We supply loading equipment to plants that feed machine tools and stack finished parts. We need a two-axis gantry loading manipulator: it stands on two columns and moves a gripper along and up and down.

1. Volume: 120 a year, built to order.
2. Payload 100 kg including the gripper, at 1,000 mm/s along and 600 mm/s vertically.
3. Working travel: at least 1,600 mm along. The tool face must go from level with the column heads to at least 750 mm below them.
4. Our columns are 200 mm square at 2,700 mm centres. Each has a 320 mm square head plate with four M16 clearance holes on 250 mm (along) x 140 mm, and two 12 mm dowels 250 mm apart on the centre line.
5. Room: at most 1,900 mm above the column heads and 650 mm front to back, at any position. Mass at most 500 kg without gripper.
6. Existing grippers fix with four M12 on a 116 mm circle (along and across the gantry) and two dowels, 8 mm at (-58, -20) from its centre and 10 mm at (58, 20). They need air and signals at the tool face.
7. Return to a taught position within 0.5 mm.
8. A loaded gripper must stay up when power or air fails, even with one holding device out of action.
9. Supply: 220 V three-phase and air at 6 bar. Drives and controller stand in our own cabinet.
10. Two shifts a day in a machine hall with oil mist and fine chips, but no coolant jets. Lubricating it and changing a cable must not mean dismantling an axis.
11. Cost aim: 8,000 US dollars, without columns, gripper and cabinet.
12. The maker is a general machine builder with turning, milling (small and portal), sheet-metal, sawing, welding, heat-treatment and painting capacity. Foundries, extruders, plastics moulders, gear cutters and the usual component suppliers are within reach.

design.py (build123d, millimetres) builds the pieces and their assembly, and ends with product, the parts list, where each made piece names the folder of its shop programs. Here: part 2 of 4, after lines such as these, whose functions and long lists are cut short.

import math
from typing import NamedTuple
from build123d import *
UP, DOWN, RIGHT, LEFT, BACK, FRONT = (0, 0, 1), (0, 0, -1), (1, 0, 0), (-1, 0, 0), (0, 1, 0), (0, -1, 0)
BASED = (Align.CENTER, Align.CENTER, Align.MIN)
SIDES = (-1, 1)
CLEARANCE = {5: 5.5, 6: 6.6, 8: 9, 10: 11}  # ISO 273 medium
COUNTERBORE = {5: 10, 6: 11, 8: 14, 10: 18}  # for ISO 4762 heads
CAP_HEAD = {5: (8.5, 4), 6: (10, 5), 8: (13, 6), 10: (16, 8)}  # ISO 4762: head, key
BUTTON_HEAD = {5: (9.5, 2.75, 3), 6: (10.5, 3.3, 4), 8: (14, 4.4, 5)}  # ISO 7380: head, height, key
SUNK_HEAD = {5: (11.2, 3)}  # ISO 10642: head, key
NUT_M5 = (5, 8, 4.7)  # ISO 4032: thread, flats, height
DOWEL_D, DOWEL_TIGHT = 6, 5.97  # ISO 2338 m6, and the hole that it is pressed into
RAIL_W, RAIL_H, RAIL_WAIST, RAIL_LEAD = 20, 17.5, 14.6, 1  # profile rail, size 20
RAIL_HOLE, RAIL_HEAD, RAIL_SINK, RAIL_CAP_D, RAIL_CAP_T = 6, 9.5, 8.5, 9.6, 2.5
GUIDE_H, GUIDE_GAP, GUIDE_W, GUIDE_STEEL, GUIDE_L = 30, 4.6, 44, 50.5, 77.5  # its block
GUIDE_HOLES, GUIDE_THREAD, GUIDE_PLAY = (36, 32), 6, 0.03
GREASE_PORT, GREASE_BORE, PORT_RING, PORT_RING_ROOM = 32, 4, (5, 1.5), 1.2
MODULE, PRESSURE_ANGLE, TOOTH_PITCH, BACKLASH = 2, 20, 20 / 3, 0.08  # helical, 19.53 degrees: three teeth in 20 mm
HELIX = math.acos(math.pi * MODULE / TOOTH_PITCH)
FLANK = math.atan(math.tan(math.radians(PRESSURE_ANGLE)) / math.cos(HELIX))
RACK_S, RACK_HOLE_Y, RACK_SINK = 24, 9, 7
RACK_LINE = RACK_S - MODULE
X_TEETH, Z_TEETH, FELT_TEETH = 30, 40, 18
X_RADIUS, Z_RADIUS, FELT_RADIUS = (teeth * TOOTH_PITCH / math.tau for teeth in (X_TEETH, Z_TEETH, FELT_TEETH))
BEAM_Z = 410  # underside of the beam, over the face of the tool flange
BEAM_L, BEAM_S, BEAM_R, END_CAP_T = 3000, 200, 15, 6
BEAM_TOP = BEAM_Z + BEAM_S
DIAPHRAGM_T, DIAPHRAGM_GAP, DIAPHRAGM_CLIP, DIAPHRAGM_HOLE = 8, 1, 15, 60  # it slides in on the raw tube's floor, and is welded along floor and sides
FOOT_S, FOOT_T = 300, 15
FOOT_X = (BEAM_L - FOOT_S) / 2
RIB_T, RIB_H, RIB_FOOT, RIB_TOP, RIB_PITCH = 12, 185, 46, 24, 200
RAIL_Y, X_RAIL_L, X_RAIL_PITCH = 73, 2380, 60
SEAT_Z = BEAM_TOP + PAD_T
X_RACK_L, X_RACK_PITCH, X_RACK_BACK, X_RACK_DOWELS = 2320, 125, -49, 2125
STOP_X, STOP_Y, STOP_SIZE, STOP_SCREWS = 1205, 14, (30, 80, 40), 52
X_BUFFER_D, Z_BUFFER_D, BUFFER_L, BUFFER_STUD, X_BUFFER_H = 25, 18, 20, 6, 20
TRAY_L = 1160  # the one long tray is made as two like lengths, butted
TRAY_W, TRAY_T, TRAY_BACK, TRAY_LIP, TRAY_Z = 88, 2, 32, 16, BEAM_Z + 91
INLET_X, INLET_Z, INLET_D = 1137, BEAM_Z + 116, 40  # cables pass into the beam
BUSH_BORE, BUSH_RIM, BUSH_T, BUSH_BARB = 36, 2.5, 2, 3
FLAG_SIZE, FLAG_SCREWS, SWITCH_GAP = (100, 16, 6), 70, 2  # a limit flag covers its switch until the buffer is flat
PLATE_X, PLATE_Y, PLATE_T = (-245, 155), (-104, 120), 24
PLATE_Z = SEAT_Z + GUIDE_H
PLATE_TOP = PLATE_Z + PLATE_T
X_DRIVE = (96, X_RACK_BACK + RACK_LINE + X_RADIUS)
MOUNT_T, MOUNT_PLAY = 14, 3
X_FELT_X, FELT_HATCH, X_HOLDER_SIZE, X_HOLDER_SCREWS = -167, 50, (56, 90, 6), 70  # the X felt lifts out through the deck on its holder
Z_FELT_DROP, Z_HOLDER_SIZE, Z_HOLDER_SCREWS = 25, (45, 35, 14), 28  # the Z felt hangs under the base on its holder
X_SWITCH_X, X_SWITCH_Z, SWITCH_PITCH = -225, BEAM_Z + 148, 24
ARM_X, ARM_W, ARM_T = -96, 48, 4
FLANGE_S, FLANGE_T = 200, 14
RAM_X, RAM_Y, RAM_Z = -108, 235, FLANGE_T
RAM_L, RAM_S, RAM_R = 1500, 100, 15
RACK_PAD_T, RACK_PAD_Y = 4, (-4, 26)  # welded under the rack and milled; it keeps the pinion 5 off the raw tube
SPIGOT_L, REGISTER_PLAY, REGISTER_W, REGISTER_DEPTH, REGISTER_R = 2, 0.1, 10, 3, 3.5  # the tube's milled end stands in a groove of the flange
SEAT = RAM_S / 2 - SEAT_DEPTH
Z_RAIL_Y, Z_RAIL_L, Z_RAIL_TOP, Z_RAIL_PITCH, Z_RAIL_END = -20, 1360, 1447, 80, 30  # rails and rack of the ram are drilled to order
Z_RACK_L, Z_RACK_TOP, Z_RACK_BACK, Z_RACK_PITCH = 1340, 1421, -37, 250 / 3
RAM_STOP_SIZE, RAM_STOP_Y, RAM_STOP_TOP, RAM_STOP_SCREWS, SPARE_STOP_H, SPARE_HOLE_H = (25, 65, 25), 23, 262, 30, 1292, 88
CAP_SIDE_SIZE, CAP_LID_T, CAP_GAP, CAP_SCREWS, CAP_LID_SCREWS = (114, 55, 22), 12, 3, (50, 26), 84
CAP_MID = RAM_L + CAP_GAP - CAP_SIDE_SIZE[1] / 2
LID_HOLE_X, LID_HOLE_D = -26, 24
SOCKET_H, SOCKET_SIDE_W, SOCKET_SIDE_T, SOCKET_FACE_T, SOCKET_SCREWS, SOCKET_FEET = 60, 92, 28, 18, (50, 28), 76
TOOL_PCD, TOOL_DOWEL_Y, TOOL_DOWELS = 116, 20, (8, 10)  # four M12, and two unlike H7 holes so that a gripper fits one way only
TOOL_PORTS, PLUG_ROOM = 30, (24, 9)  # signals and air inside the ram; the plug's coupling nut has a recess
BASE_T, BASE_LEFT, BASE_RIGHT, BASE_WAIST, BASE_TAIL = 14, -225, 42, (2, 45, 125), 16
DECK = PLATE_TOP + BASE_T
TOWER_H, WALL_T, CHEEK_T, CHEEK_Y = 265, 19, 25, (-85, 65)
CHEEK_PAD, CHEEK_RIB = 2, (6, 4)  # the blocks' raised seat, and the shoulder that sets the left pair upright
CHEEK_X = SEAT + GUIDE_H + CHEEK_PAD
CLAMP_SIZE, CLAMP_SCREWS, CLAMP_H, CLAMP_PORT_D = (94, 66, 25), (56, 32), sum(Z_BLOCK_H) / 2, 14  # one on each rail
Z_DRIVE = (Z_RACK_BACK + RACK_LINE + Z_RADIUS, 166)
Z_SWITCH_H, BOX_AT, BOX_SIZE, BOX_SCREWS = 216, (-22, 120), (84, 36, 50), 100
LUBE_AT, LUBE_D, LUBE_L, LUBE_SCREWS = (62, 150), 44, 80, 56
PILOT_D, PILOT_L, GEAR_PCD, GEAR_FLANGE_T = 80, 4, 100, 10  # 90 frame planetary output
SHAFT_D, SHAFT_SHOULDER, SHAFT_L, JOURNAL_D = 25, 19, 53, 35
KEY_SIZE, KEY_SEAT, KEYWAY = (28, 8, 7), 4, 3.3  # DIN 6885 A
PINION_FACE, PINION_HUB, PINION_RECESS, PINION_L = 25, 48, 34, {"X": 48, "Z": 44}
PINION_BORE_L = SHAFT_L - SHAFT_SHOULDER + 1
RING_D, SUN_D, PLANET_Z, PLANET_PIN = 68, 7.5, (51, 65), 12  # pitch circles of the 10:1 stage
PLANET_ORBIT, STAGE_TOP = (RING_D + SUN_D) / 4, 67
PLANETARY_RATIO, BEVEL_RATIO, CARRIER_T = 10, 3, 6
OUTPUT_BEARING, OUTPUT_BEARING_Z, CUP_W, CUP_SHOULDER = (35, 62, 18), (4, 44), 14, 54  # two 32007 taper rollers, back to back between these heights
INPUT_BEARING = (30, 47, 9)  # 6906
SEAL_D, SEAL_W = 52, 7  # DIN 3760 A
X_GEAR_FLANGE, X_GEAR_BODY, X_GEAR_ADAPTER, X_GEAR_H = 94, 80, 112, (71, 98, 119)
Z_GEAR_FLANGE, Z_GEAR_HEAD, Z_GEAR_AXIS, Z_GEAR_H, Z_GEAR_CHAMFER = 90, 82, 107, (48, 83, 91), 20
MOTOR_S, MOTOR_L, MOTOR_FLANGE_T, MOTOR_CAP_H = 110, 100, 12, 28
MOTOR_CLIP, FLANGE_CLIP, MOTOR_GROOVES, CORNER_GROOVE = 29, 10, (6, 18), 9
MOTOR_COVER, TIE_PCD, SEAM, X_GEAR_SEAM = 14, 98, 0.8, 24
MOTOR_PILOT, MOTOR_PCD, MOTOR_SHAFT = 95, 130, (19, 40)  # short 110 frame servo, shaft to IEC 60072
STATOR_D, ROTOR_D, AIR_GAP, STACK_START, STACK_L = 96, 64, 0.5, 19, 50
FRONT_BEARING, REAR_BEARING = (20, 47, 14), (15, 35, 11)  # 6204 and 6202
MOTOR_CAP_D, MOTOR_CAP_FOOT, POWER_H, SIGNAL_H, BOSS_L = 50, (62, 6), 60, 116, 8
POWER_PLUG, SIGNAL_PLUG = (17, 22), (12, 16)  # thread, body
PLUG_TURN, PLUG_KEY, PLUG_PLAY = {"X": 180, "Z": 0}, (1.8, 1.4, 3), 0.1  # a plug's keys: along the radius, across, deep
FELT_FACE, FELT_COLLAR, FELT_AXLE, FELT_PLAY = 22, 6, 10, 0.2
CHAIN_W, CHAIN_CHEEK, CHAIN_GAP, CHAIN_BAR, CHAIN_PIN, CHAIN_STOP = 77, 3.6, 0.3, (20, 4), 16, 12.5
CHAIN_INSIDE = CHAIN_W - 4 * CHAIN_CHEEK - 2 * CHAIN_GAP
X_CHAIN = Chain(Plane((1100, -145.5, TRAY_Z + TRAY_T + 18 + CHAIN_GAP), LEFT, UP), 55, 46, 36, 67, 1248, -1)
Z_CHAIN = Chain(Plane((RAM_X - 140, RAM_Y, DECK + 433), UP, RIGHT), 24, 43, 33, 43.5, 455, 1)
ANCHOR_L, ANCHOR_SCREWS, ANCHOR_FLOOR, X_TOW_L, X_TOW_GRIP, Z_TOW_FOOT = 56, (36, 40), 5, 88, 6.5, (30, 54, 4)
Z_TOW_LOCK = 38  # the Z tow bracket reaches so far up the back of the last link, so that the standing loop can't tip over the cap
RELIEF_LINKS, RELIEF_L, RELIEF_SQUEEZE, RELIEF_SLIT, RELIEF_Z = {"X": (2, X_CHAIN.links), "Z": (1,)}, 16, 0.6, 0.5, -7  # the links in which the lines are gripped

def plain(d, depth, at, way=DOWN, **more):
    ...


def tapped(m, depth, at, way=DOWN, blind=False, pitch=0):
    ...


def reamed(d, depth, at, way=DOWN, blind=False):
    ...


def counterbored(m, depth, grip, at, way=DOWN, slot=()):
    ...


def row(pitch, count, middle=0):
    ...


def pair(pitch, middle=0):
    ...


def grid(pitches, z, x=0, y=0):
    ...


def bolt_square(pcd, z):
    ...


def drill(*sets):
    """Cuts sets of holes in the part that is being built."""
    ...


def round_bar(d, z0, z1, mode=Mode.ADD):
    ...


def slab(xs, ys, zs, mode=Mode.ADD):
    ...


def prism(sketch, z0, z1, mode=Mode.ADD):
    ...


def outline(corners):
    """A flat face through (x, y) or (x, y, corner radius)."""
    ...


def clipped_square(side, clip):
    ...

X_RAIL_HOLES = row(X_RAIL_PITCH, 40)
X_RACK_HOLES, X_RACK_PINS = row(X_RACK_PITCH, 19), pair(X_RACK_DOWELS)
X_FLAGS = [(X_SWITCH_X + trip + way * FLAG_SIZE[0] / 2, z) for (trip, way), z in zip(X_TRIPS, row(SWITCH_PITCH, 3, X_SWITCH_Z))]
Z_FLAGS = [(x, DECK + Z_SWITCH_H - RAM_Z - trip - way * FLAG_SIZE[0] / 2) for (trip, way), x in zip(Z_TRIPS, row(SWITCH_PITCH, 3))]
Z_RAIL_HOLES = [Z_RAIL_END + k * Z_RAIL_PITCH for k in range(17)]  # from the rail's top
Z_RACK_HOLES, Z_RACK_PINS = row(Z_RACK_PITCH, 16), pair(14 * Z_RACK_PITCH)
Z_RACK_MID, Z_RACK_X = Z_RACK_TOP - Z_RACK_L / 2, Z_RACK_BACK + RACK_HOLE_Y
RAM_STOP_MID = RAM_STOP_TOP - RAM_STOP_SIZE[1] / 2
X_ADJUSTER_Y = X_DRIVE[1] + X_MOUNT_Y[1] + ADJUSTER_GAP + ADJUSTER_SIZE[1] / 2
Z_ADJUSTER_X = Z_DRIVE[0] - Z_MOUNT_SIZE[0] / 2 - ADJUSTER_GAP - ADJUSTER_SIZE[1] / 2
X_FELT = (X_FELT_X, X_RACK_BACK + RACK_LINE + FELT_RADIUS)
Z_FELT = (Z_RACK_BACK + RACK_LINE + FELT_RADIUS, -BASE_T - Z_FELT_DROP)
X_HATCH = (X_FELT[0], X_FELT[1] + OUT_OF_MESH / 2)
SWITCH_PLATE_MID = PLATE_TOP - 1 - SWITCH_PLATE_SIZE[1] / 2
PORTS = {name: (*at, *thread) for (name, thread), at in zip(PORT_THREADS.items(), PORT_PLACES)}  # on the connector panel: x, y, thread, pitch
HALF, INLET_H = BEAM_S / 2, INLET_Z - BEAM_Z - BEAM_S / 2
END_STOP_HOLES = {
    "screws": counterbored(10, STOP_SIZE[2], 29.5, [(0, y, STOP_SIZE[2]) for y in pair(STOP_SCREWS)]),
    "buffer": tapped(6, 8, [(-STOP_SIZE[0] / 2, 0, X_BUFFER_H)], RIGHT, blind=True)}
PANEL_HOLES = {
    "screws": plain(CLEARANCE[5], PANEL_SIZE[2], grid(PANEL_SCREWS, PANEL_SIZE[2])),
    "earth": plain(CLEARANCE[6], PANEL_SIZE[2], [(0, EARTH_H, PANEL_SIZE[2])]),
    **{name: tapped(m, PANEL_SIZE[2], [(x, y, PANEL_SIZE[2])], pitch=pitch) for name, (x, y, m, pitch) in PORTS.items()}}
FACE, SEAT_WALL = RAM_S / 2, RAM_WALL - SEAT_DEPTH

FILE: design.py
FLANGE_HOLES = {
    "socket": counterbored(8, FLANGE_T, 5.5, grid((2 * SEAT + SOCKET_SIDE_T, SOCKET_FEET), 0) + grid((SOCKET_FEET, 2 * SEAT + SOCKET_FACE_T), 0), UP),
    "tool": tapped(12, FLANGE_T, [p for r in pair(TOOL_PCD) for p in ((r, 0, 0), (0, r, 0))], UP),
    **{f"tool dowel {d}": reamed(d, FLANGE_T, [(s * TOOL_PCD / 2, s * TOOL_DOWEL_Y, 0)], UP) for s, d in zip(SIDES, TOOL_DOWELS)},
    "plug room": plain(*PLUG_ROOM, [(0, -TOOL_PORTS / 2, 0)], UP),
    "tool signals": tapped(16, FLANGE_T - PLUG_ROOM[1], [(0, -TOOL_PORTS / 2, FLANGE_T)], pitch=1.5),
    "tool air": tapped(14, FLANGE_T, [(0, TOOL_PORTS / 2, FLANGE_T)], pitch=1)}


def register_groove():
    side = 2 * (SEAT + REGISTER_PLAY)
    with BuildSketch() as groove:
        RectangleRounded(side, side, REGISTER_R)
        RectangleRounded(side - 2 * REGISTER_W, side - 2 * REGISTER_W, REGISTER_R, mode=Mode.SUBTRACT)
    return groove.sketch


def make_tool_flange():
    with BuildPart() as flange:
        Box(FLANGE_S, FLANGE_S, FLANGE_T, align=BASED)
        prism(register_groove(), FLANGE_T - REGISTER_DEPTH, FLANGE_T, Mode.SUBTRACT)
        drill(*FLANGE_HOLES.values())
    return flange.part


# ---------------------------------------------------------------- bought: guides
def rail_section(play=0):
    w, n, h = RAIL_W / 2 + play, RAIL_WAIST / 2 + play, RAIL_H
    half = [(w, 0), (w, h * 0.45), (n, h * 0.58), (n, h * 0.68), (w, h * 0.8), (w, h * 0.95 + play), (w - h * 0.05, h + play)]
    return Plane.YZ * outline(half + [(-y, z) for y, z in half[::-1]])


def rail_holes(xs):
    return plain(RAIL_HOLE, RAIL_H, [(x, 0, RAIL_H) for x in xs], head=(RAIL_HEAD, RAIL_SINK))


X_RAIL_SCREWS, Z_RAIL_SCREWS = rail_holes(X_RAIL_HOLES), rail_holes([Z_RAIL_L / 2 - h for h in Z_RAIL_HOLES])


def make_rail(length, holes):
    with BuildPart() as rail:
        slab(pair(length), pair(RAIL_W), (0, RAIL_H))
        chamfer(rail.edges().filter_by(Axis.X, reverse=True), RAIL_LEAD)
        extrude(rail_section(), length, both=True, mode=Mode.INTERSECT)
        drill(holes)
    return rail.part


GUIDE_TAPS = tapped(5, GUIDE_THREAD, grid(GUIDE_HOLES, GUIDE_H))
CLAMP_TAPS = tapped(5, GUIDE_THREAD, grid(CLAMP_SCREWS, GUIDE_H) + [(0, 0, GUIDE_H)])
SEAL_STRIP, PORT_FLOOR = (28, 1.5), GUIDE_H - PORT_RING_ROOM


def rider(length, width, top, *holes):
    with BuildPart() as block:
        slab(pair(length), pair(width), (GUIDE_GAP, top))
        chamfer(block.edges().filter_by(Axis.X).group_by(Axis.Z)[-1], 0.6)
        extrude(rail_section(GUIDE_PLAY), length, both=True, mode=Mode.SUBTRACT)
        drill(*holes)
    return block.part


def make_guide_block():
    body = rider(GUIDE_STEEL, GUIDE_W, GUIDE_H, GUIDE_TAPS)
    with BuildPart() as block:
        add(body)
        slab(pair(GUIDE_STEEL), pair(SEAL_STRIP[0]), (0, GUIDE_GAP + SEAL_STRIP[1]), Mode.SUBTRACT)
    return block.part


def make_ball_return():
    """Both end caps with their wipers, and the bottom seals between them."""
    body, steel = rider(GUIDE_L, GUIDE_W - 1, GUIDE_H - 1), make_guide_block()
    with BuildPart() as caps:
        add(body)
        add(steel, mode=Mode.SUBTRACT)
        slab(pair(GUIDE_STEEL), pair(GUIDE_W), (GUIDE_GAP + SEAL_STRIP[1], GUIDE_H), Mode.SUBTRACT)
        with Locations((-GREASE_PORT, 0, 0)):
            seat = PORT_RING[0] + 2 * PORT_RING[1] + 0.2
            round_bar(seat + 3, PORT_FLOOR, GUIDE_H - 0.2)
            round_bar(seat, PORT_FLOOR, GUIDE_H, Mode.SUBTRACT)
            round_bar(2, RAIL_H + 3, GUIDE_H, Mode.SUBTRACT)
    return caps.part


def make_port_ring():
    with BuildPart() as ring:
        Torus(sum(PORT_RING) / 2, PORT_RING[1] / 2)
    return ring.part


def make_rail_clamp():
    """With the spacer that brings it to the blocks' height. Drawn open, as it is under air; its wedges and springs are left out"""
    body = rider(*CLAMP_SIZE)
    with BuildPart() as clamp:
        add(body)
        slab(pair(CLAMP_SIZE[0]), pair(GUIDE_W - 1), (CLAMP_SIZE[2], GUIDE_H))
        drill(CLAMP_TAPS)
    return clamp.part


GREASE_NIPPLE_D = 6  # thread, major diameter
GREASE_NIPPLE_DEEP = 5.5  # length of the thread
GREASE_NIPPLE_AF = 7  # hexagon, across flats
GREASE_NIPPLE_BODY = 3  # height of the hexagon
GREASE_NIPPLE_ANGLE = 0  # the head's lean from the thread's axis
GREASE_NIPPLE_Z = 3  # height at which the head's axis leaves the thread's
GREASE_NIPPLE_OUT = 0  # along the head's axis to its foot
GREASE_NIPPLE_HEAD = 6.5  # diameter of the head's bead, which the coupler grips


def make_grease_nipple_nipple():
    lean = math.radians(GREASE_NIPPLE_ANGLE)
    along = (math.sin(lean), 0, math.cos(lean))
    with BuildPart() as nipple:
        Cylinder(GREASE_NIPPLE_D / 2, GREASE_NIPPLE_DEEP, align=(Align.CENTER, Align.CENTER, Align.MAX))
        chamfer(nipple.edges().group_by(Axis.Z)[0], 0.6)
        with BuildSketch():
            RegularPolygon(GREASE_NIPPLE_AF / 2, 6, major_radius=False, rotation=30)  # a flat faces +x
        extrude(amount=GREASE_NIPPLE_BODY)
        with BuildSketch(Plane(origin=(0, 0, GREASE_NIPPLE_Z), x_dir=(along[2], 0, -along[0]), z_dir=(0, -1, 0))):  # half the head
            f = GREASE_NIPPLE_OUT
            Polygon((0, 0), (3, 0), (3, f), (2.45, f + 1.4), (2.45, f + 2.8), (GREASE_NIPPLE_HEAD / 2, f + 3.8), (GREASE_NIPPLE_HEAD / 2, f + 4.9), (1.6, f + 7.5), (0, f + 7.5), align=None)
        revolve(axis=Axis((0, 0, GREASE_NIPPLE_Z), along))
        with Locations(Plane(origin=(0, 0, GREASE_NIPPLE_Z), x_dir=(along[2], 0, -along[0]), z_dir=along).offset(GREASE_NIPPLE_OUT + 7.5)):
            Cylinder(1, 1, mode=Mode.SUBTRACT)
            with Locations((0, 0, -0.9)):
                Sphere(0.9)  # the ball that closes it
        with Locations((0, 0, -GREASE_NIPPLE_DEEP)):
            Cylinder(1.25, GREASE_NIPPLE_DEEP + GREASE_NIPPLE_Z, align=(Align.CENTER, Align.CENTER, Align.MIN), mode=Mode.SUBTRACT)
    return nipple.part


def make_ring(bore, outside, width):
    with BuildPart() as ring:
        round_bar(outside, 0, width)
        if bore:
            Hole(bore / 2)
    return ring.part


# ---------------------------------------------------------------- bought: racks and pinions
def rack_holes(screws, pins):
    return {"screws": plain(7, RACK_S, [(x, RACK_HOLE_Y, RACK_S) for x in screws], head=(COUNTERBORE[6], RACK_SINK)),
            "dowels": reamed(DOWEL_D, RACK_S, [(x, RACK_HOLE_Y, RACK_S) for x in pins])}


X_RACK_BORES, Z_RACK_BORES = rack_holes(X_RACK_HOLES, X_RACK_PINS), rack_holes(Z_RACK_HOLES, Z_RACK_PINS)


def make_rack(length, holes):
    """Along x on z = 0, back at y = 0. Past 2,000 a rack is two lengths, butted on a tooth gauge; it is drawn as one"""
    start, root = -length / 2 - 2 * TOOTH_PITCH, RACK_LINE - 1.25 * MODULE
    low, high = TOOTH_PITCH / 4 - 1.25 * MODULE * math.tan(FLANK), TOOTH_PITCH / 4 + MODULE * math.tan(FLANK)
    tooth = [(low, root), (high, RACK_S), (TOOTH_PITCH - high, RACK_S), (TOOTH_PITCH - low, root)]
    teeth = [(start + k * TOOTH_PITCH + x, y) for k in range(round(-2 * start / TOOTH_PITCH)) for x, y in tooth]
    with BuildPart() as rack:
        with BuildSketch():
            Polygon((start, 0), (-start, 0), (-start, root), *teeth[::-1], (start, root), align=None)
        extrude(amount=RACK_S / math.cos(HELIX), dir=(math.sin(HELIX), 0, math.cos(HELIX)))
        slab(pair(length), (0, RACK_S), (0, RACK_S), Mode.INTERSECT)
        drill(*holes.values())
    return rack.part


def helical_teeth(teeth, width, backlash):
    """Right-hand involute teeth on z = 0, where one points along -y."""
    r = teeth * TOOTH_PITCH / math.tau
    base, involute = r * math.cos(FLANK), lambda angle: math.tan(angle) - angle
    radii = [r + MODULE * k for k in (-1.25, -0.75, -0.25, 0.3, 1)]
    halves = [(TOOTH_PITCH / 2 - backlash) / (2 * r) + involute(FLANK) - involute(math.acos(min(base / q, 1))) for q in radii]
    edges = []
    for k in range(teeth):
        rising, falling, following = ([Vector(q * math.sin(a), -q * math.cos(a)) for q, half in zip(radii, halves) for a in [n * math.tau / teeth + s * half]] for n, s in ((k, -1), (k, 1), (k + 1, -1)))
        edges += [Edge.make_spline(rising), Edge.make_line(rising[-1], falling[-1]), Edge.make_spline(falling[::-1]), Edge.make_line(falling[0], following[0])]
    return Solid.extrude_linear_with_rotation(Face(Wire(edges)), (0, 0, 0), (0, 0, width), math.degrees(width * math.tan(HELIX) / r))


def meshed(teeth, rack, length, radius):
    """Turns a pinion, whose teeth begin at that place, into the gaps of a rack that lies parallel."""
    x, _, z = (rack.inverse() * teeth).position
    return teeth * Rot(Z=math.degrees(((z * math.tan(HELIX) - length / 2 - x) % TOOTH_PITCH) / radius))


def make_pinion(teeth, length):
    wheel = helical_teeth(teeth, PINION_FACE, BACKLASH)
    with BuildPart() as pinion:
        add(wheel)
        round_bar(PINION_HUB, PINION_FACE, length)
        round_bar(SHAFT_D + 0.02, 0, length, Mode.SUBTRACT)
        round_bar(PINION_RECESS, 0, length - PINION_BORE_L, Mode.SUBTRACT)
        slab((0, SHAFT_D / 2 + KEYWAY), pair(KEY_SIZE[1]), (0, length), Mode.SUBTRACT)
    return pinion.part


def make_key():
    with BuildPart() as key:
        with BuildSketch():
            SlotOverall(*KEY_SIZE[:2])
        extrude(amount=KEY_SIZE[2])
    return key.part


def make_felt_pinion():
    wheel = helical_teeth(FELT_TEETH, FELT_FACE, 0.3)
    with BuildPart() as felt:
        add(wheel)
        Hole(FELT_AXLE / 2 + 0.05)
    return felt.part


FELT_MOUNTS = {"X": (DECK - PLATE_Z + FELT_COLLAR, X_HOLDER_SIZE[2]), "Z": (FELT_COLLAR, Z_HOLDER_SIZE[2])}  # length of the collar, and of the stud


def oil_inlet(stud):
    return tapped(5, 6, [(0, 0, stud)])


def make_felt_axle(collar, stud):
    """The stud stands up from z = 0. Oil enters at its end, and reaches the felt through a cross bore."""
    low = -collar - FELT_FACE - 2 * FELT_PLAY
    with BuildPart() as axle:
        round_bar(FELT_AXLE, low, stud)
        with BuildSketch():
            RegularPolygon(8.5, 6, major_radius=False)
        extrude(amount=-collar)
        round_bar(20, low - 2, low)
        drill(oil_inlet(stud), plain(2.5, stud - low - FELT_FACE / 3, [(0, 0, stud)]), plain(2, FELT_AXLE, [(FELT_AXLE / 2, 0, low + FELT_FACE / 2)], LEFT))
    return axle.part


# ---------------------------------------------------------------- bought: gearboxes (z = 0 is the flange face, the shaft points to -z)
GEAR_TAPS = tapped(6, GEAR_FLANGE_T, bolt_square(GEAR_PCD, 0), UP)
SHAFT_TAP = tapped(8, 19, [(0, 0, -SHAFT_L)], UP)
KEY_AT = Plane((SHAFT_D / 2 - KEY_SEAT, 0, -(SHAFT_SHOULDER + SHAFT_L) / 2), UP, RIGHT)
X_MOTOR_TAPS = tapped(8, 12, bolt_square(MOTOR_PCD, X_GEAR_H[2]))
Z_MOTOR_TAPS = tapped(8, Z_GEAR_H[2] - Z_GEAR_H[1], bolt_square(MOTOR_PCD, Z_GEAR_H[2]))
Z_INPUT = Plane((0, 0, Z_GEAR_AXIS), RIGHT, BACK)
HUB_D, HUB_ROOM, HUB_SCREW = 42, 50, (15, 15)  # clamp screw: from the axis, under the motor
PLANETS = [Rot(Z=a) * Pos(PLANET_ORBIT, 0) for a in (0, 120, 240)]


def output_end(flange):
    """Pilot, flange and the room for seal, bearings and planets, on the housing that is being built."""
    prism(clipped_square(flange, 4), 0, GEAR_FLANGE_T)
    round_bar(PILOT_D - 0.02, -PILOT_L, 0)
    round_bar(SEAL_D, -PILOT_L, STAGE_TOP, Mode.SUBTRACT)
    front, rear = OUTPUT_BEARING_Z
    round_bar(CUP_SHOULDER, front, rear, Mode.SUBTRACT)
    round_bar(OUTPUT_BEARING[1], front, front + OUTPUT_BEARING[2], Mode.SUBTRACT)
    round_bar(OUTPUT_BEARING[1], rear - OUTPUT_BEARING[2], rear, Mode.SUBTRACT)
    round_bar(RING_D, rear, STAGE_TOP, Mode.SUBTRACT)
    round_bar(INPUT_BEARING[1], STAGE_TOP, STAGE_TOP + INPUT_BEARING[2], Mode.SUBTRACT)
    drill(GEAR_TAPS)


def motor_seat(low, top, taps):
    round_bar(HUB_ROOM, low, top, Mode.SUBTRACT)
    round_bar(MOTOR_PILOT + 0.02, top - 4, top, Mode.SUBTRACT)
    drill(taps, plain(COUNTERBORE[5], MOTOR_S / 2, [(HUB_SCREW[0], MOTOR_S / 2 + 5, top - HUB_SCREW[1])], FRONT))  # for the key to the clamp screw


def seam(section, z):
    """The line at which two parts of a bought housing meet."""
    with BuildSketch(mode=Mode.PRIVATE) as groove:
        add(Face(section.wire().offset_2d(SEAM)))
        add(Face(section.wire().offset_2d(-SEAM)), mode=Mode.SUBTRACT)
    prism(groove.sketch, z - SEAM, z, Mode.SUBTRACT)


def make_x_gear_housing():
    neck, shoulder, top = X_GEAR_H
    with BuildPart() as housing:
        with BuildSketch() as body:
            RectangleRounded(X_GEAR_BODY, X_GEAR_BODY, 14)
        extrude(amount=neck)
        for z in (X_GEAR_SEAM, OUTPUT_BEARING_Z[1]):
            seam(body.sketch, z)
        for z, side, clip in ((neck, X_GEAR_BODY + 4, 8), (shoulder, X_GEAR_ADAPTER, FLANGE_CLIP + 1)):
            with BuildSketch(Plane.XY.offset(z)):
                add(clipped_square(side, clip))
        loft()
        prism(clipped_square(X_GEAR_ADAPTER, FLANGE_CLIP + 1), shoulder, top)
        output_end(X_GEAR_FLANGE)
        motor_seat(STAGE_TOP + INPUT_BEARING[2], top, X_MOTOR_TAPS)
    return housing.part


def make_z_gear_housing():
    """The motor stands toward +y."""
    half, c = Z_GEAR_HEAD / 2, Z_GEAR_CHAMFER
    head = outline([(-half, Z_GEAR_H[0]), (-half, c - half), (c - half, -half), (half - c, -half), (half, c - half), (half, Z_GEAR_H[0])])
    with BuildPart() as housing:
        round_bar(PILOT_D, 0, Z_GEAR_AXIS - half)
        prism(head, Z_GEAR_AXIS - half, Z_GEAR_AXIS + half)
        seam(head, Z_GEAR_AXIS + half - GEAR_COVER_T)
        output_end(Z_GEAR_FLANGE)
        round_bar(RING_D, STAGE_TOP + INPUT_BEARING[2], Z_GEAR_AXIS + half - GEAR_COVER_T, Mode.SUBTRACT)
        with Locations(Z_INPUT):
            round_bar(INPUT_BEARING[1], 0, Z_GEAR_H[0], Mode.SUBTRACT)
        drill(COVER_SCREWS)
    return housing.part


GEAR_COVER_T, COVER_SCREW_L = 8, 12
COVER_SCREWS = plain(5, 5 + COVER_SCREW_L, [(s * x, y, Z_GEAR_AXIS + Z_GEAR_HEAD / 2) for s in SIDES for x, y in ((34, 28), (23, -30))], head=(9.5, 5))


def make_z_gear_adapter():
    low, neck, top = Z_GEAR_H
    with BuildPart() as adapter:
        prism(clipped_square(Z_GEAR_HEAD, 4), low, neck)
        prism(clipped_square(MOTOR_S, FLANGE_CLIP), neck, top)
        motor_seat(low, top, Z_MOTOR_TAPS)
    return adapter.part


def make_shaft_seal():
    """The air side lies on z = 0; the lip is drawn as it sits on the shaft."""
    r, room = JOURNAL_D / 2, (SEAL_D - JOURNAL_D) / 2
    ring = [(0.93, 0), (1, 0.1), (1, 0.9), (0.93, 1), (0.76, 1), (0.72, 0.95), (0.72, 0.28)]
    lip = [(0.3, 0.28), (0.25, 0.42), (0.3, 0.56), (0.3, 0.76), (0.36, 0.8), (0.36, 0.88), (0.3, 0.95), (0.23, 0.95), (0, 0.72), (0.205, 0.28), (0.22, 0)]
    with BuildPart() as seal:
        with BuildSketch(Plane.XZ):
            with BuildLine():
                Polyline(*[(r + a * room, b * SEAL_W) for a, b in ring], *[(r + a * SEAL_W, b * SEAL_W) for a, b in lip], close=True)
            make_face()
            with Locations((r + 0.34 * SEAL_W, 0.66 * SEAL_W)):
                Circle(0.07 * SEAL_W)  # garter spring
        revolve(axis=Axis.Z)
    return seal.part


def make_taper_bearing():
    """Cone, rollers and cup as one ring, with the cone's back on z = 0; the nut that preloads the pair is left out"""
    bore, outside, t = OUTPUT_BEARING[0] / 2, OUTPUT_BEARING[1] / 2, OUTPUT_BEARING[2]
    section = [(bore, 0), (bore + 6, 0), (bore + 6, 3), (outside - 2, t - CUP_W + 1), (outside - 2, t - CUP_W), (outside, t - CUP_W),
               (outside, t), (outside - 6, t), (outside - 6, t - 1), (bore + 3, t - 2), (bore + 3, t), (bore, t)]
    with BuildPart() as bearing:
        revolve(Plane.XZ * outline(section), Axis.Z)
    return bearing.part


def make_carrier_shaft():
    with BuildPart() as shaft:
        round_bar(SHAFT_D, -SHAFT_L, -SHAFT_SHOULDER)
        chamfer(shaft.edges().sort_by(Axis.Z)[0], 1)
        round_bar(JOURNAL_D, -SHAFT_SHOULDER, OUTPUT_BEARING_Z[1])
        round_bar(JOURNAL_D + 8, OUTPUT_BEARING_Z[1], PLANET_Z[0])
        round_bar(RING_D - 8, PLANET_Z[0] - CARRIER_T, PLANET_Z[0])
        with Locations(*PLANETS):
            round_bar(PLANET_PIN, *PLANET_Z)
        extrude(KEY_AT * make_key().faces().sort_by(Axis.Z)[0], KEY_SIZE[2], dir=RIGHT, mode=Mode.SUBTRACT)
        drill(SHAFT_TAP)
    return shaft.part


def hub_holes(top):
    x, z = HUB_SCREW[0], top - HUB_SCREW[1]
    return counterbored(5, HUB_D / 2, 5, [(x, HUB_D / 2, z)], FRONT), tapped(5, HUB_D / 2 - 6, [(x, -0.75, z)], FRONT)


def clamp_hub(top):
    """Grips the shaft of a motor whose flange lies at that height."""
    end = top - MOTOR_SHAFT[1]
    round_bar(HUB_D, end - 2, top - 6)
    round_bar(MOTOR_SHAFT[0], end - 1, top, Mode.SUBTRACT)
    slab((0, HUB_D), pair(1.5), (end + 8, top), Mode.SUBTRACT)
    drill(*hub_holes(top))


def make_x_sun():
    with BuildPart() as sun:
        round_bar(SUN_D - 0.2, PLANET_Z[0] + 0.5, STAGE_TOP)
        round_bar(INPUT_BEARING[0], STAGE_TOP - 1, X_GEAR_H[2] - MOTOR_SHAFT[1])
        clamp_hub(X_GEAR_H[2])
    return sun.part


BEVEL_R, BEVEL_FACE = 30, 0.3  # pitch cones of the bevel stage


def make_z_sun():
    back = Z_GEAR_AXIS - BEVEL_R / BEVEL_RATIO
    with BuildPart() as sun:
        round_bar(SUN_D - 0.2, PLANET_Z[0] + 0.5, STAGE_TOP)
        round_bar(INPUT_BEARING[0], STAGE_TOP - 1, back)
        round_bar(2 * BEVEL_R, back - 8, back)
        with Locations((0, 0, back)):
            Cone(BEVEL_R, BEVEL_R * (1 - BEVEL_FACE), BEVEL_FACE * BEVEL_R / BEVEL_RATIO, align=BASED)
    return sun.part


def make_z_bevel_pinion():
    r = BEVEL_R / BEVEL_RATIO - 0.2
    with BuildPart() as pinion:
        with Locations((0, 0, BEVEL_R * (1 - BEVEL_FACE))):
            Cone(r * (1 - BEVEL_FACE), r, BEVEL_FACE * BEVEL_R, align=BASED)
        round_bar(2 * r, BEVEL_R, Z_GEAR_H[0])
        round_bar(INPUT_BEARING[0], BEVEL_R + 2, Z_GEAR_H[2] - MOTOR_SHAFT[1])
        clamp_hub(Z_GEAR_H[2])
    return pinion.part

# ---------------------------------------------------------------- bought: servo motors (z = 0 is the flange face, the sockets face +x)
MOTOR_HOLES = plain(CLEARANCE[8], MOTOR_FLANGE_T, bolt_square(MOTOR_PCD, MOTOR_FLANGE_T))
REAR_SEAT = MOTOR_L - REAR_BEARING[2]
ENCODER, BRAKE = (6.1, 42, 16), (20.2, STATOR_D, 18)  # bore, outside, length
MOTOR_SOCKETS = [(Plane((MOTOR_S / 2, 0, POWER_H), BACK, RIGHT), POWER_PLUG[0]), (Plane((MOTOR_CAP_D / 2 + 2, 0, SIGNAL_H), BACK, RIGHT), SIGNAL_PLUG[0])]


def plug_keys(thread, at, coding, play=0, mode=Mode.ADD):
    """The two keys of a motor's plug or, with play, their ways in its socket."""
    along, across, deep = PLUG_KEY
    with Locations(at, at * Rot(Z=coding)):
        slab(pair(along + 2 * play, thread / 2 - 3.6), pair(across + 2 * play), (BOSS_L - deep - play, BOSS_L + 1), mode)


def make_motor_housing(axis):
    top, body, tie_screw = MOTOR_L + MOTOR_CAP_H, clipped_square(MOTOR_S, MOTOR_CLIP), make_screw("ISO4762", 5, 1)
    with BuildPart() as housing:
        prism(clipped_square(MOTOR_S, FLANGE_CLIP), 0, MOTOR_FLANGE_T)
        prism(body, MOTOR_FLANGE_T, MOTOR_L)
        with BuildSketch(Plane.XY.offset(MOTOR_FLANGE_T)):  # cooling grooves, on the sides and the corners
            for reach, turn, grooves in ((MOTOR_S / 2, 0, MOTOR_GROOVES), ((MOTOR_S - MOTOR_CLIP) / math.sqrt(2), 45, [CORNER_GROOVE])):
                with PolarLocations(reach, 4, turn):
                    with Locations(*[(0, s * y) for s in SIDES for y in grooves]):
                        Rectangle(6, 5)
        extrude(amount=MOTOR_L - MOTOR_COVER - MOTOR_FLANGE_T, mode=Mode.SUBTRACT)
        seam(body, MOTOR_L - MOTOR_COVER)
        with Locations(*bolt_square(TIE_PCD, MOTOR_L)):
            add(tie_screw)
        round_bar(MOTOR_PILOT, -3, 0)
        round_bar(MOTOR_CAP_FOOT[0], MOTOR_L, MOTOR_L + MOTOR_CAP_FOOT[1])
        round_bar(MOTOR_CAP_D, MOTOR_L, top)
        fillet(housing.edges().sort_by(Axis.Z)[-1], 3)
        for (seat, thread), lead in zip(MOTOR_SOCKETS, ("power", "encoder")):
            with Locations(seat):
                round_bar(thread, -4, BOSS_L)
            plug_keys(thread, seat.location, CODINGS[f"{axis} {lead}"], PLUG_PLAY, Mode.SUBTRACT)
        for d, z0, z1 in ((FRONT_BEARING[0] + 1, -3, 0), (FRONT_BEARING[1], 0, STACK_START), (STATOR_D, FRONT_BEARING[2], REAR_SEAT), (REAR_BEARING[1], REAR_SEAT, MOTOR_L), (ENCODER[1] + 2, MOTOR_L, top - 3)):
            round_bar(d, z0, z1, Mode.SUBTRACT)
        drill(MOTOR_HOLES)
    return housing.part


def make_rotor():
    with BuildPart() as rotor:
        round_bar(MOTOR_SHAFT[0], -MOTOR_SHAFT[1], 0)
        chamfer(rotor.edges().sort_by(Axis.Z)[0], 1)
        round_bar(FRONT_BEARING[0], -3, REAR_SEAT - 0.1)
        round_bar(ROTOR_D, STACK_START, STACK_START + STACK_L)
        round_bar(REAR_BEARING[0], REAR_SEAT - 1, MOTOR_L - 0.1)
        round_bar(6, MOTOR_L - 1, MOTOR_L + ENCODER[2] - 2)
    return rotor.part


def make_stator():
    with BuildPart() as stator:
        with BuildSketch():
            Circle(STATOR_D / 2)
            Circle(ROTOR_D / 2 + AIR_GAP, mode=Mode.SUBTRACT)
            with PolarLocations(ROTOR_D / 2 + 6.5, 12):  # winding slots
                RectangleRounded(9, 10, 2, mode=Mode.SUBTRACT)
        extrude(amount=STACK_L)
    return stator.part


def make_plug(thread, body, coding, turn):
    """Angled and keyed. Its nut stands on z = 0, and its cable leaves along +x."""
    with BuildPart() as plug:
        round_bar(body, 0, BOSS_L + body)
        fillet(plug.edges().sort_by(Axis.Z)[-1], 4)
        with Locations(Plane((0, 0, BOSS_L + body / 2), z_dir=RIGHT)):
            round_bar(body - 5, 0, body + 4)
        round_bar(thread, 0, BOSS_L, Mode.SUBTRACT)
        plug_keys(thread, Rot(Z=-turn), coding)
    return plug.part


# ---------------------------------------------------------------- bought: drag chains
CHEEK_OUT = (CHAIN_W / 2 - CHAIN_CHEEK, CHAIN_W / 2)
CHEEK_IN = (CHAIN_INSIDE / 2, CHAIN_INSIDE / 2 + CHAIN_CHEEK)
PIN_FLOOR = 1  # the pins end blind in the inner cheeks
PIN_END = CHEEK_IN[0] + PIN_FLOOR + 0.2


def chain_cheek(chain, layer, side, pivot, to, play, mate=None):
    """One cheek, round about its pivot and running on to x = to, where it is hollowed for its mate's round end."""
    with BuildSketch(Plane.XZ.offset(-side * layer[0]), mode=Mode.PRIVATE) as face:
        with Locations(((pivot + to) / 2, 0)):
            Rectangle(abs(to - pivot), chain.height)
        with Locations((pivot, 0)):
            Circle(chain.height / 2)
            Circle(CHAIN_PIN / 2 + play, mode=Mode.SUBTRACT)
        if mate is not None:
            with Locations((mate, 0)):
                Circle(chain.height / 2 + CHAIN_GAP, mode=Mode.SUBTRACT)
    extrude(face.sketch, layer[1] - layer[0], dir=(0, side, 0))
    if layer == CHEEK_IN:
        with Locations(Plane((pivot, side * layer[0], 0), z_dir=(0, side, 0))):
            round_bar(CHAIN_PIN + 1, 0, PIN_FLOOR)


def make_chain_link(chain):
    p, r = chain.pitch, chain.height / 2
    with BuildPart() as link:
        for s in SIDES:
            chain_cheek(chain, CHEEK_OUT, s, 0, p - CHAIN_STOP, 0, p)
            chain_cheek(chain, CHEEK_IN, s, p, CHAIN_STOP, 0.1, 0)
            slab((r + 1, p - r - 1), (s * CHEEK_IN[1], s * CHEEK_OUT[0]), pair(chain.height))
            slab(pair(min(CHAIN_BAR[0], p - 2 * CHAIN_STOP), p / 2), pair(CHAIN_INSIDE), (s * (r - CHAIN_BAR[1]), s * r))
    return link.part


def make_strain_relief(chain, bores):
    """A soft honeycomb, squeezed into a link. Lines are pressed in through its slits; only the cells that grip one are drawn"""
    with BuildPart() as relief:
        with BuildSketch(Plane.YZ.offset(chain.pitch / 2)):
            Rectangle(CHAIN_INSIDE + RELIEF_SQUEEZE, chain.height - 2 * CHAIN_BAR[1] + RELIEF_SQUEEZE)
            for y, z, d in bores:
                with Locations((y, z)):
                    Circle(d / 2, mode=Mode.SUBTRACT)
                    Rectangle(RELIEF_SLIT, chain.height, align=(Align.CENTER, Align.MAX), mode=Mode.SUBTRACT)
        extrude(amount=RELIEF_L / 2, both=True)
    return relief.part


def anchor_holes(chain):
    return plain(CLEARANCE[5], ANCHOR_FLOOR, [(-ANCHOR_SCREWS[0], y, ANCHOR_FLOOR - chain.height / 2 - CHAIN_GAP) for y in pair(ANCHOR_SCREWS[1])])


def make_chain_anchor(chain, side_exit=False):
    floor = -chain.height / 2 - CHAIN_GAP
    with BuildPart() as anchor:
        for s in SIDES:
            chain_cheek(chain, CHEEK_IN, s, 0, -ANCHOR_L, 0.1)
        slab((-ANCHOR_L, 0), pair(2 * CHEEK_IN[1]), (floor, floor + ANCHOR_FLOOR))
        if side_exit:
            slab((-ANCHOR_L, -CHAIN_STOP), (-CHAIN_W, -CHEEK_IN[0]), (floor + ANCHOR_FLOOR, chain.height), Mode.SUBTRACT)
        drill(anchor_holes(chain))
    return anchor.part


X_TOW_TOP = X_CHAIN.frame.origin.Z + 2 * X_CHAIN.radius - DECK
X_TOW_HOLES = plain(CLEARANCE[5], X_TOW_GRIP, [(ARM_X - X_CHAIN.frame.origin.X + X_CHAIN.end, y, X_TOW_TOP + X_TOW_GRIP) for y in pair(ANCHOR_SCREWS[1])])
Z_TOW_L = Z_CHAIN.frame.origin.Z + Z_CHAIN.end - (RAM_Z + RAM_L + CAP_GAP + CAP_LID_T)
Z_TOW_HOLES = plain(CLEARANCE[5], Z_TOW_FOOT[2], [(Z_TOW_L - Z_TOW_FOOT[2], y, -Z_TOW_FOOT[0]) for y in pair(Z_TOW_FOOT[1])], RIGHT)


def make_x_chain_tow():
    """Hangs under the chain arm, and is open toward the carriage."""
    r = X_CHAIN.height / 2
    with BuildPart() as tow:
        chain_cheek(X_CHAIN, CHEEK_OUT, 1, 0, X_TOW_L, 0)
        chain_cheek(X_CHAIN, CHEEK_OUT, -1, 0, r, 0)
        slab((r - 4, X_TOW_L), pair(CHAIN_W), (X_TOW_TOP, -r))
        with BuildSketch(Plane.XY.offset(X_TOW_TOP + X_TOW_GRIP)):  # pockets that hold the nuts
            with Locations(*[p[:2] for p in X_TOW_HOLES.at]):
                RegularPolygon(NUT_M5[1] / 2 + 0.1, 6, major_radius=False)
        extrude(amount=-r - X_TOW_TOP - X_TOW_GRIP, mode=Mode.SUBTRACT)
        drill(X_TOW_HOLES)
    return tow.part


def make_z_chain_tow():
    r, (reach, _, t) = Z_CHAIN.height / 2, Z_TOW_FOOT
    back = -r - CHAIN_GAP
    with BuildPart() as tow:
        for s in SIDES:
            chain_cheek(Z_CHAIN, CHEEK_OUT, s, 0, Z_TOW_L, 0)
            slab((0, Z_TOW_L), [s * y for y in CHEEK_OUT], (back, -r))
            slab((-Z_TOW_LOCK, Z_TOW_L), [s * y for y in CHEEK_OUT], (back - 2 * t, back))
        slab((-Z_TOW_LOCK, -CHAIN_STOP), pair(CHAIN_W), (back - t, back))
        slab((Z_TOW_L - t, Z_TOW_L), pair(CHAIN_W), (-reach - 8, r))
        slab((Z_TOW_L - t, Z_TOW_L), pair(LID_HOLE_D + 8), (-reach - 8, 0), Mode.SUBTRACT)
        slab((r + 4, Z_TOW_L), pair(CHAIN_W), (r - t, r))
        drill(Z_TOW_HOLES)
    return tow.part


def chain_pivots(chain, travel=0):
    """Each pivot's (x, z) and the heading of the link that starts there, with the chain's axis moved so far."""
    r = chain.radius

    def along(s, bend):
        turn = min(max(s - bend, 0) / r, math.pi)
        return min(s, bend) + r * math.sin(turn) - max(s - bend - math.pi * r, 0), r - r * math.cos(turn)

    def walk(bend):
        s, points = 0, [(0, 0)]
        for _ in range(chain.links):
            s += chain.pitch
            for _ in range(6):
                s += chain.pitch - math.dist(along(s, bend), points[-1])
            points.append(along(s, bend))
        return points

    end = chain.end + chain.sense * travel
    bend = (chain.links * chain.pitch + end - math.pi * r) / 2
    for _ in range(6):
        bend += (end - walk(bend)[-1][0]) / 2
    points = walk(bend)
    headings = [math.degrees(math.atan2(abs(b[1] - a[1]), b[0] - a[0])) for a, b in zip(points, points[1:])]
    return list(zip(points, headings + [180]))


def chain_bends(chain, travel=0):
    headings = [0] + [heading for _, heading in chain_pivots(chain, travel)][:-1]
    return [b - a for a, b in zip(headings, headings[1:])]


def link_places(chain):
    """Of each link, and last of the tow bracket."""
    return [chain.frame.location * Pos(x, 0, z) * Rot(Y=-heading) for (x, z), heading in chain_pivots(chain)]


# ---------------------------------------------------------------- bought: switches, fittings and fasteners
SWITCH_L, BOX_PORT_L, BOX_PORT_Z, LUBE_OUT = 56, 8, 38, 22
SOCKET_TAIL, SOCKET_NUT, TOOL_FITTING = 15, 3, (14, 7, 19, 20, 4)
# Each socket on the panel has a second keyway at an angle of its own, so that no plug fits a wrong one (EN 60204-1); each motor's sockets have the angles of its own panel sockets
CODINGS = {"tool signals": 60, "switches": 130, "X encoder": 200, "Z encoder": 270, "X power": 80, "Z power": 240}
ELBOW_D, ELBOW_REACH, ELBOW_STUD, ELBOW_AXIS = 9, 15, 4, 7  # M5, for 4 mm tube
CLAMP_OUTLETS = [CHEEK_PAD + CHEEK_T + ELBOW_AXIS + k * (ELBOW_D + 2) for k in range(2)]


def make_buffer(d):
    with BuildPart() as buffer:
        round_bar(d, 0, BUFFER_L)
        fillet(buffer.edges().sort_by(Axis.Z)[-1], 3)
        round_bar(6, -BUFFER_STUD, 0)
    return buffer.part


def make_switch():
    with BuildPart() as switch:
        round_bar(12, 0, SWITCH_L - 8)
        round_bar(8, SWITCH_L - 8, SWITCH_L)
    return switch.part


def make_panel_socket(thread, flange, height, coding):
    with BuildPart() as socket:
        round_bar(thread, -SOCKET_TAIL, 0)
        with BuildSketch():
            RegularPolygon(flange / 2, 6)
        extrude(amount=SOCKET_NUT)
        round_bar(thread, SOCKET_NUT, height)
        round_bar(thread - 4, 4, height, Mode.SUBTRACT)
        round_bar(thread - 7.6, 4, height - 1)  # insert, with its keyways
        with Locations(Rot(Z=0), Rot(Z=coding)):
            slab((thread / 2 - 4.6, thread / 2 - 3), pair(1), (4, height), Mode.SUBTRACT)
    return socket.part


def make_air_fitting(thread, tail, body, height, bore):
    with BuildPart() as fitting:
        round_bar(thread, -tail, 0)
        with BuildSketch():
            RegularPolygon(body / 2, 6)
        extrude(amount=height / 2)
        round_bar(body - 4, 0, height)
        Hole(bore / 2)
    return fitting.part


def make_elbow(*outlets):
    """A swivelling push-in elbow, with a tube leaving along +x at each of these heights."""
    top = outlets[-1] + ELBOW_D / 2 + 0.5
    with BuildPart() as elbow:
        round_bar(5, -ELBOW_STUD, 0)
        round_bar(ELBOW_D + 1, 0, top)
        for z in outlets:
            with Locations(Plane((0, 0, z), z_dir=RIGHT)):
                round_bar(ELBOW_D, 0, ELBOW_REACH)
                round_bar(4, ELBOW_D / 3, ELBOW_REACH, Mode.SUBTRACT)
                round_bar(2, 0, ELBOW_REACH, Mode.SUBTRACT)
        round_bar(2.5, -ELBOW_STUD, outlets[-1] + 1.5, Mode.SUBTRACT)
        hex_socket(4, top, 2.5)
    return elbow.part


def make_cable_bush(hole, wall, bores):
    with BuildPart() as bush:
        round_bar(hole + 2 * BUSH_RIM, 0, BUSH_T)
        round_bar(hole, -wall, 0)
        with Locations((0, 0, -wall - BUSH_BARB)):
            Cone(hole / 2 - 0.5, hole / 2 + 0.5, BUSH_BARB, align=BASED)
        for y, d in bores:
            with Locations((0, y)):
                Hole(d / 2)
    return bush.part


BOX_HOLES = plain(CLEARANCE[5], 4, [(x, 0, 4) for x in pair(BOX_SCREWS)])
LUBE_HOLES = plain(CLEARANCE[5], 4, [(0, y, 4) for y in pair(2 * LUBE_SCREWS)])
BOX_PORTS = {1: row(SWITCH_PITCH, 3), -1: row(20, 4)}  # above: the Z switches; below: the X switches and the trunk


def make_junction_box():
    with BuildPart() as box:
        Box(*BOX_SIZE, align=BASED)
        fillet(box.edges().filter_by(Axis.Z), 4)
        Box(BOX_SCREWS + 12, 16, 4, align=BASED)
        with Locations(*[Plane((x, s * BOX_SIZE[1] / 2, BOX_PORT_Z), z_dir=(0, s, 0)) for s, xs in BOX_PORTS.items() for x in xs]):
            round_bar(14, 0, BOX_PORT_L)
        drill(BOX_HOLES)
    return box.part


def make_lubricator():
    """A cartridge on a pump block with two outlets underneath."""
    with BuildPart() as lubricator:
        Box(16, 2 * LUBE_SCREWS + 12, 4, align=BASED)
        with Locations(Plane((0, 0, LUBE_D / 2 + 3), RIGHT, BACK)):
            round_bar(LUBE_D - 8, -LUBE_L / 2, LUBE_L / 2)
        slab(pair(LUBE_D - 8), (-LUBE_L / 2, -LUBE_L / 4), (0, LUBE_D + 3))
        with Locations(*[Plane((0, -LUBE_L / 2, z), z_dir=FRONT) for z in (LUBE_OUT, LUBE_OUT + 14)]):
            round_bar(9, 0, 8)
        drill(LUBE_HOLES)
    return lubricator.part


def hex_socket(key, top, depth):
    with BuildSketch(Plane.XY.offset(top), mode=Mode.PRIVATE) as socket:
        RegularPolygon(key / 2, 6, major_radius=False)
    extrude(socket.sketch, -depth, mode=Mode.SUBTRACT)


def make_screw(standard, m, length):
    with BuildPart() as screw:
        round_bar(m, -length, 0)
        if standard == "ISO4762":
            round_bar(CAP_HEAD[m][0], 0, m)
            hex_socket(CAP_HEAD[m][1], m, 0.55 * m)
        elif standard == "ISO7380":
            head, height, key = BUTTON_HEAD[m]
            round_bar(head, 0, 0.3 * height)
            with Locations((0, 0, 0.3 * height)):
                Cone(head / 2, 0.27 * head, 0.7 * height, align=BASED)
            hex_socket(key, height, 0.6 * height)
        elif standard == "ISO10642":
            head, key = SUNK_HEAD[m]
            with Locations((0, 0, (m - head) / 2)):
                Cone(m / 2, head / 2, (head - m) / 2, align=BASED)
            hex_socket(key, 0, 0.4 * m)
        else:  # ISO 4017
            with BuildSketch():
                RegularPolygon(CAP_HEAD[m][0] / 2, 6, major_radius=False)
            extrude(amount=2 * m / 3)
    return screw.part


def make_nut(m, flats, height):
    with BuildPart() as nut:
        with BuildSketch():
            RegularPolygon(flats / 2, 6, major_radius=False)
            Circle(m / 2, mode=Mode.SUBTRACT)
        extrude(amount=height)
    return nut.part


def make_dowel(length):
    with BuildPart() as dowel:
        round_bar(DOWEL_D, 0, length)
        chamfer(dowel.edges().filter_by(GeomType.CIRCLE), 0.6)
    return dowel.part


# ---------------------------------------------------------------- where everything stands
def place(origin, x=RIGHT, z=UP):
    return Plane(origin, x, z).location


def seats(places, *sets):
    """Where screw heads bear in these holes, with z pointing out of the piece."""
    return [at * Plane(Vector(p) + Vector(h.way) * (h.head[1] if h.head else 0), z_dir=-Vector(h.way)).location for at in places for h in sets for p in h.at]


def raised(places, *heights):
    return [at * Pos(Z=z) for at in places for z in heights]


def ram_side(s, x, y, z):
    """On the left (-1) or right (1) of the ram's axis, with y up and z outward."""
    return place((RAM_X + s * x, RAM_Y + y, z), (0, s, 0), (s, 0, 0))


def on_z_rail(s, z, along=UP):
    return place((RAM_X + s * SEAT, RAM_Y + Z_RAIL_Y, z), along, (s, 0, 0))


def guide_places(axis, blocks):
    return {f"{axis} guide block": blocks, f"{axis} ball return": blocks, f"{axis} port ring": [at * Pos(-GREASE_PORT, 0, PORT_FLOOR + PORT_RING_ROOM / 2) for at in blocks]}


def drive_places(axis, gearbox, motor, plug_turn):
    power, signal = (motor * seat.location * Rot(Z=plug_turn) for seat, _ in MOTOR_SOCKETS)
    return {f"{axis} gearbox housing": [gearbox], f"{axis} gearbox seal": raised([gearbox], -PILOT_L),
            f"{axis} output bearing": [gearbox * place((0, 0, z), z=way) for z, way in zip(OUTPUT_BEARING_Z, (UP, DOWN))], f"{axis} sun bearing": raised([gearbox], STAGE_TOP),
            f"{axis} motor housing": [motor], f"{axis} stator": raised([motor], STACK_START), f"{axis} encoder": raised([motor], MOTOR_L),
            f"{axis} motor front bearing": [motor], f"{axis} motor rear bearing": raised([motor], REAR_SEAT), f"{axis} brake": raised([motor], REAR_SEAT - BRAKE[2]),
            f"{axis} power plug": [power], f"{axis} encoder plug": [signal]}


def output_places(axis, pinion):
    shaft = pinion * Pos(Z=PINION_L[axis] + SHAFT_SHOULDER)
    return {f"{axis} pinion": [pinion], f"{axis} carrier shaft": [shaft], f"{axis} key": [shaft * KEY_AT.location],
            f"{axis} planet": raised([shaft * at for at in PLANETS], PLANET_Z[0]),
            f"{axis} pinion washer": [pinion * place((0, 0, PINION_L[axis] - PINION_BORE_L), z=DOWN)]}


def felt_places(axis, holder, axle, turn):
    return {f"{axis} felt holder": [holder], f"{axis} felt axle": [axle], f"{axis} oil elbow": [axle * Pos(Z=FELT_MOUNTS[axis][1]) * Rot(Z=turn)]}


def chain_pins(links):
    return [at * place((0, s * PIN_END, 0), z=(0, s, 0)) for at in links for s in SIDES]


RACK_DOWEL_L, DOWEL_L, PUSH_SCREW_PROUD, WASHER_M6 = 35, 20, 9, (6.4, 12, 1.6)
X_RACK = Pos(0, X_RACK_BACK, SEAT_Z)
RACK_PAD = place((RAM_X + Z_RACK_BACK, RAM_Y - FACE, RAM_Z + Z_RACK_MID), DOWN, FRONT)
Z_RACK = RACK_PAD * Pos(Z=RACK_PAD_T)
X_RAILS, Z_RAILS = [Pos(0, s * RAIL_Y, SEAT_Z) for s in SIDES], [on_z_rail(s, RAM_Z + Z_RAIL_TOP - Z_RAIL_L / 2) for s in SIDES]
END_STOPS = [place((s * (STOP_X + STOP_SIZE[0] / 2), STOP_Y, BEAM_TOP), (s, 0, 0)) for s in SIDES]
PANEL = place((INLET_X, HALF, BEAM_Z + HALF), LEFT, BACK)
PANEL_PORTS = {name: seats([PANEL], PANEL_HOLES[name])[0] for name in PORTS}
SOCKETS = {"tool signals": "Signal socket", "switches": "Switch socket", "X encoder": "X encoder socket", "Z encoder": "Z encoder socket", "X power": "X power socket", "Z power": "Z power socket"}
X_LINKS, Z_LINKS = link_places(X_CHAIN), link_places(Z_CHAIN)

PLATE, BASE = Pos(0, 0, PLATE_Z), Pos(0, 0, PLATE_TOP)
LEFT_CHEEK, RIGHT_CHEEK = (ram_side(s, CHEEK_X, 0, DECK) for s in SIDES)
FRONT_WALL, BACK_WALL = place((RAM_X, RAM_Y + CHEEK_Y[0], DECK), RIGHT, FRONT), place((RAM_X, RAM_Y + CHEEK_Y[1], DECK), LEFT, BACK)
X_MOUNT, Z_MOUNT = Pos(*X_DRIVE, PLATE_TOP), FRONT_WALL * Pos(*Z_DRIVE, WALL_T)
X_GEARBOX, Z_GEARBOX = raised([X_MOUNT, Z_MOUNT], MOUNT_T)
Z_BEVEL = Z_GEARBOX * Z_INPUT.location
X_MOTOR, Z_MOTOR = X_GEARBOX * Pos(Z=X_GEAR_H[2]) * Rot(Z=180), Z_BEVEL * Pos(Z=Z_GEAR_H[2])
X_PINION = meshed(X_GEARBOX * Pos(Z=-PINION_L["X"] - SHAFT_SHOULDER), X_RACK, X_RACK_L, X_RADIUS)
Z_PINION = meshed(Z_GEARBOX * Pos(Z=-PINION_L["Z"] - SHAFT_SHOULDER) * Rot(Z=-90), Z_RACK, Z_RACK_L, Z_RADIUS)
X_HOLDER, Z_HOLDER = Pos(*X_HATCH, DECK), FRONT_WALL * Pos(Z_FELT[0], -BASE_T - Z_HOLDER_SIZE[1] / 2)
FELT_AXLES = {"X": Pos(*X_FELT, DECK), "Z": FRONT_WALL * Pos(*Z_FELT) * Rot(Z=-90)}
X_FELT_AT, Z_FELT_AT = (at * Pos(Z=-FELT_MOUNTS[axis][0] - FELT_FACE - FELT_PLAY) for axis, at in FELT_AXLES.items())
ADJUSTERS = [Pos(X_DRIVE[0], X_ADJUSTER_Y, PLATE_TOP), FRONT_WALL * Pos(Z_ADJUSTER_X, Z_DRIVE[1], WALL_T) * Rot(Z=90)]
SWITCH_PLATE = place((X_SWITCH_X, PLATE_Y[1], SWITCH_PLATE_MID), LEFT, BACK)
X_SWITCHES = [place((X_SWITCH_X, HALF + FLAG_SIZE[2] + SWITCH_GAP, z), z=BACK) for _, z in X_FLAGS]
Z_SWITCHES = [place((RAM_X + x, RAM_Y + FACE + FLAG_SIZE[2] + SWITCH_GAP, DECK + Z_SWITCH_H), z=BACK) for x, _ in Z_FLAGS]
JUNCTION_BOX, LUBRICATOR = BACK_WALL * Pos(*BOX_AT, WALL_T), BACK_WALL * Pos(*LUBE_AT, WALL_T)
RAIL_CLAMPS = [on_z_rail(s, DECK + CLAMP_H) for s in SIDES]
CLAMP_PORTS = [on_z_rail(s, DECK + CLAMP_H, FRONT) * Pos(Z=GUIDE_H) for s in SIDES]

RAM_STOPS = [ram_side(s, FACE, RAM_STOP_Y, RAM_Z + RAM_STOP_MID) for s in SIDES]
CAP_SIDES = [ram_side(s, SEAT, 0, RAM_Z + CAP_MID) for s in SIDES]
LID, FLANGE = Pos(RAM_X, RAM_Y, RAM_Z + RAM_L + CAP_GAP), Pos(RAM_X, RAM_Y, RAM_Z - FLANGE_T)
TOOL_AIR, TOOL_SIGNALS = seats([FLANGE], FLANGE_HOLES["tool air"], FLANGE_HOLES["tool signals"])

BODIES = {
    "frame": {
        "Beam": [Pos(0, 0, BEAM_Z + HALF)],
        "Diaphragm": [place((s * (FOOT_X - RIB_PITCH / 2 - DIAPHRAGM_T / 2), 0, BEAM_Z + HALF - DIAPHRAGM_GAP), BACK, (s, 0, 0)) for s in SIDES],
        "Beam end cap": [place((s * (BEAM_L / 2 - END_CAP_T), 0, BEAM_Z + HALF), BACK, (s, 0, 0)) for s in SIDES],
        "Foot": [Pos(s * FOOT_X, 0, BEAM_Z - FOOT_T) for s in SIDES],
        "Foot gusset": [place((x - s * RIB_T / 2, s * HALF, BEAM_Z), (0, s, 0), (s, 0, 0)) for foot in pair(2 * FOOT_X) for x in pair(RIB_PITCH, foot) for s in SIDES],
        "Front pad": [Pos(0, -RAIL_Y, BEAM_TOP)], "Rear pad": [Pos(0, RAIL_Y, BEAM_TOP)],
        "X rail": X_RAILS, "X rail cap": raised(seats(X_RAILS, X_RAIL_SCREWS), RAIL_SINK - RAIL_CAP_T),
        "X rack": [X_RACK], "X rack dowel": raised(seats([X_RACK], X_RACK_BORES["dowels"])[:1], -RACK_DOWEL_L),
        "End stop": END_STOPS, "X buffer": seats(END_STOPS, END_STOP_HOLES["buffer"]),
        "X flag": [place((x, HALF, z), LEFT, BACK) for x, z in X_FLAGS],
        "Connector panel": [PANEL], "Earth washer": seats([PANEL], PANEL_HOLES["earth"]),
        "Clamp air inlet": [PANEL_PORTS["clamp air"]], "Tool air inlet": [PANEL_PORTS["tool air"]],
        **{name: [PANEL_PORTS[port]] for port, name in SOCKETS.items()},
        "Cable bush": [place((INLET_X, -HALF, INLET_Z), z=FRONT)],
        "Chain tray": [Pos(x, -HALF, TRAY_Z) for x in pair(TRAY_L)], "X chain anchor": [X_CHAIN.frame.location], "X anchor nut": seats([X_CHAIN.frame.location], anchor_holes(X_CHAIN))},
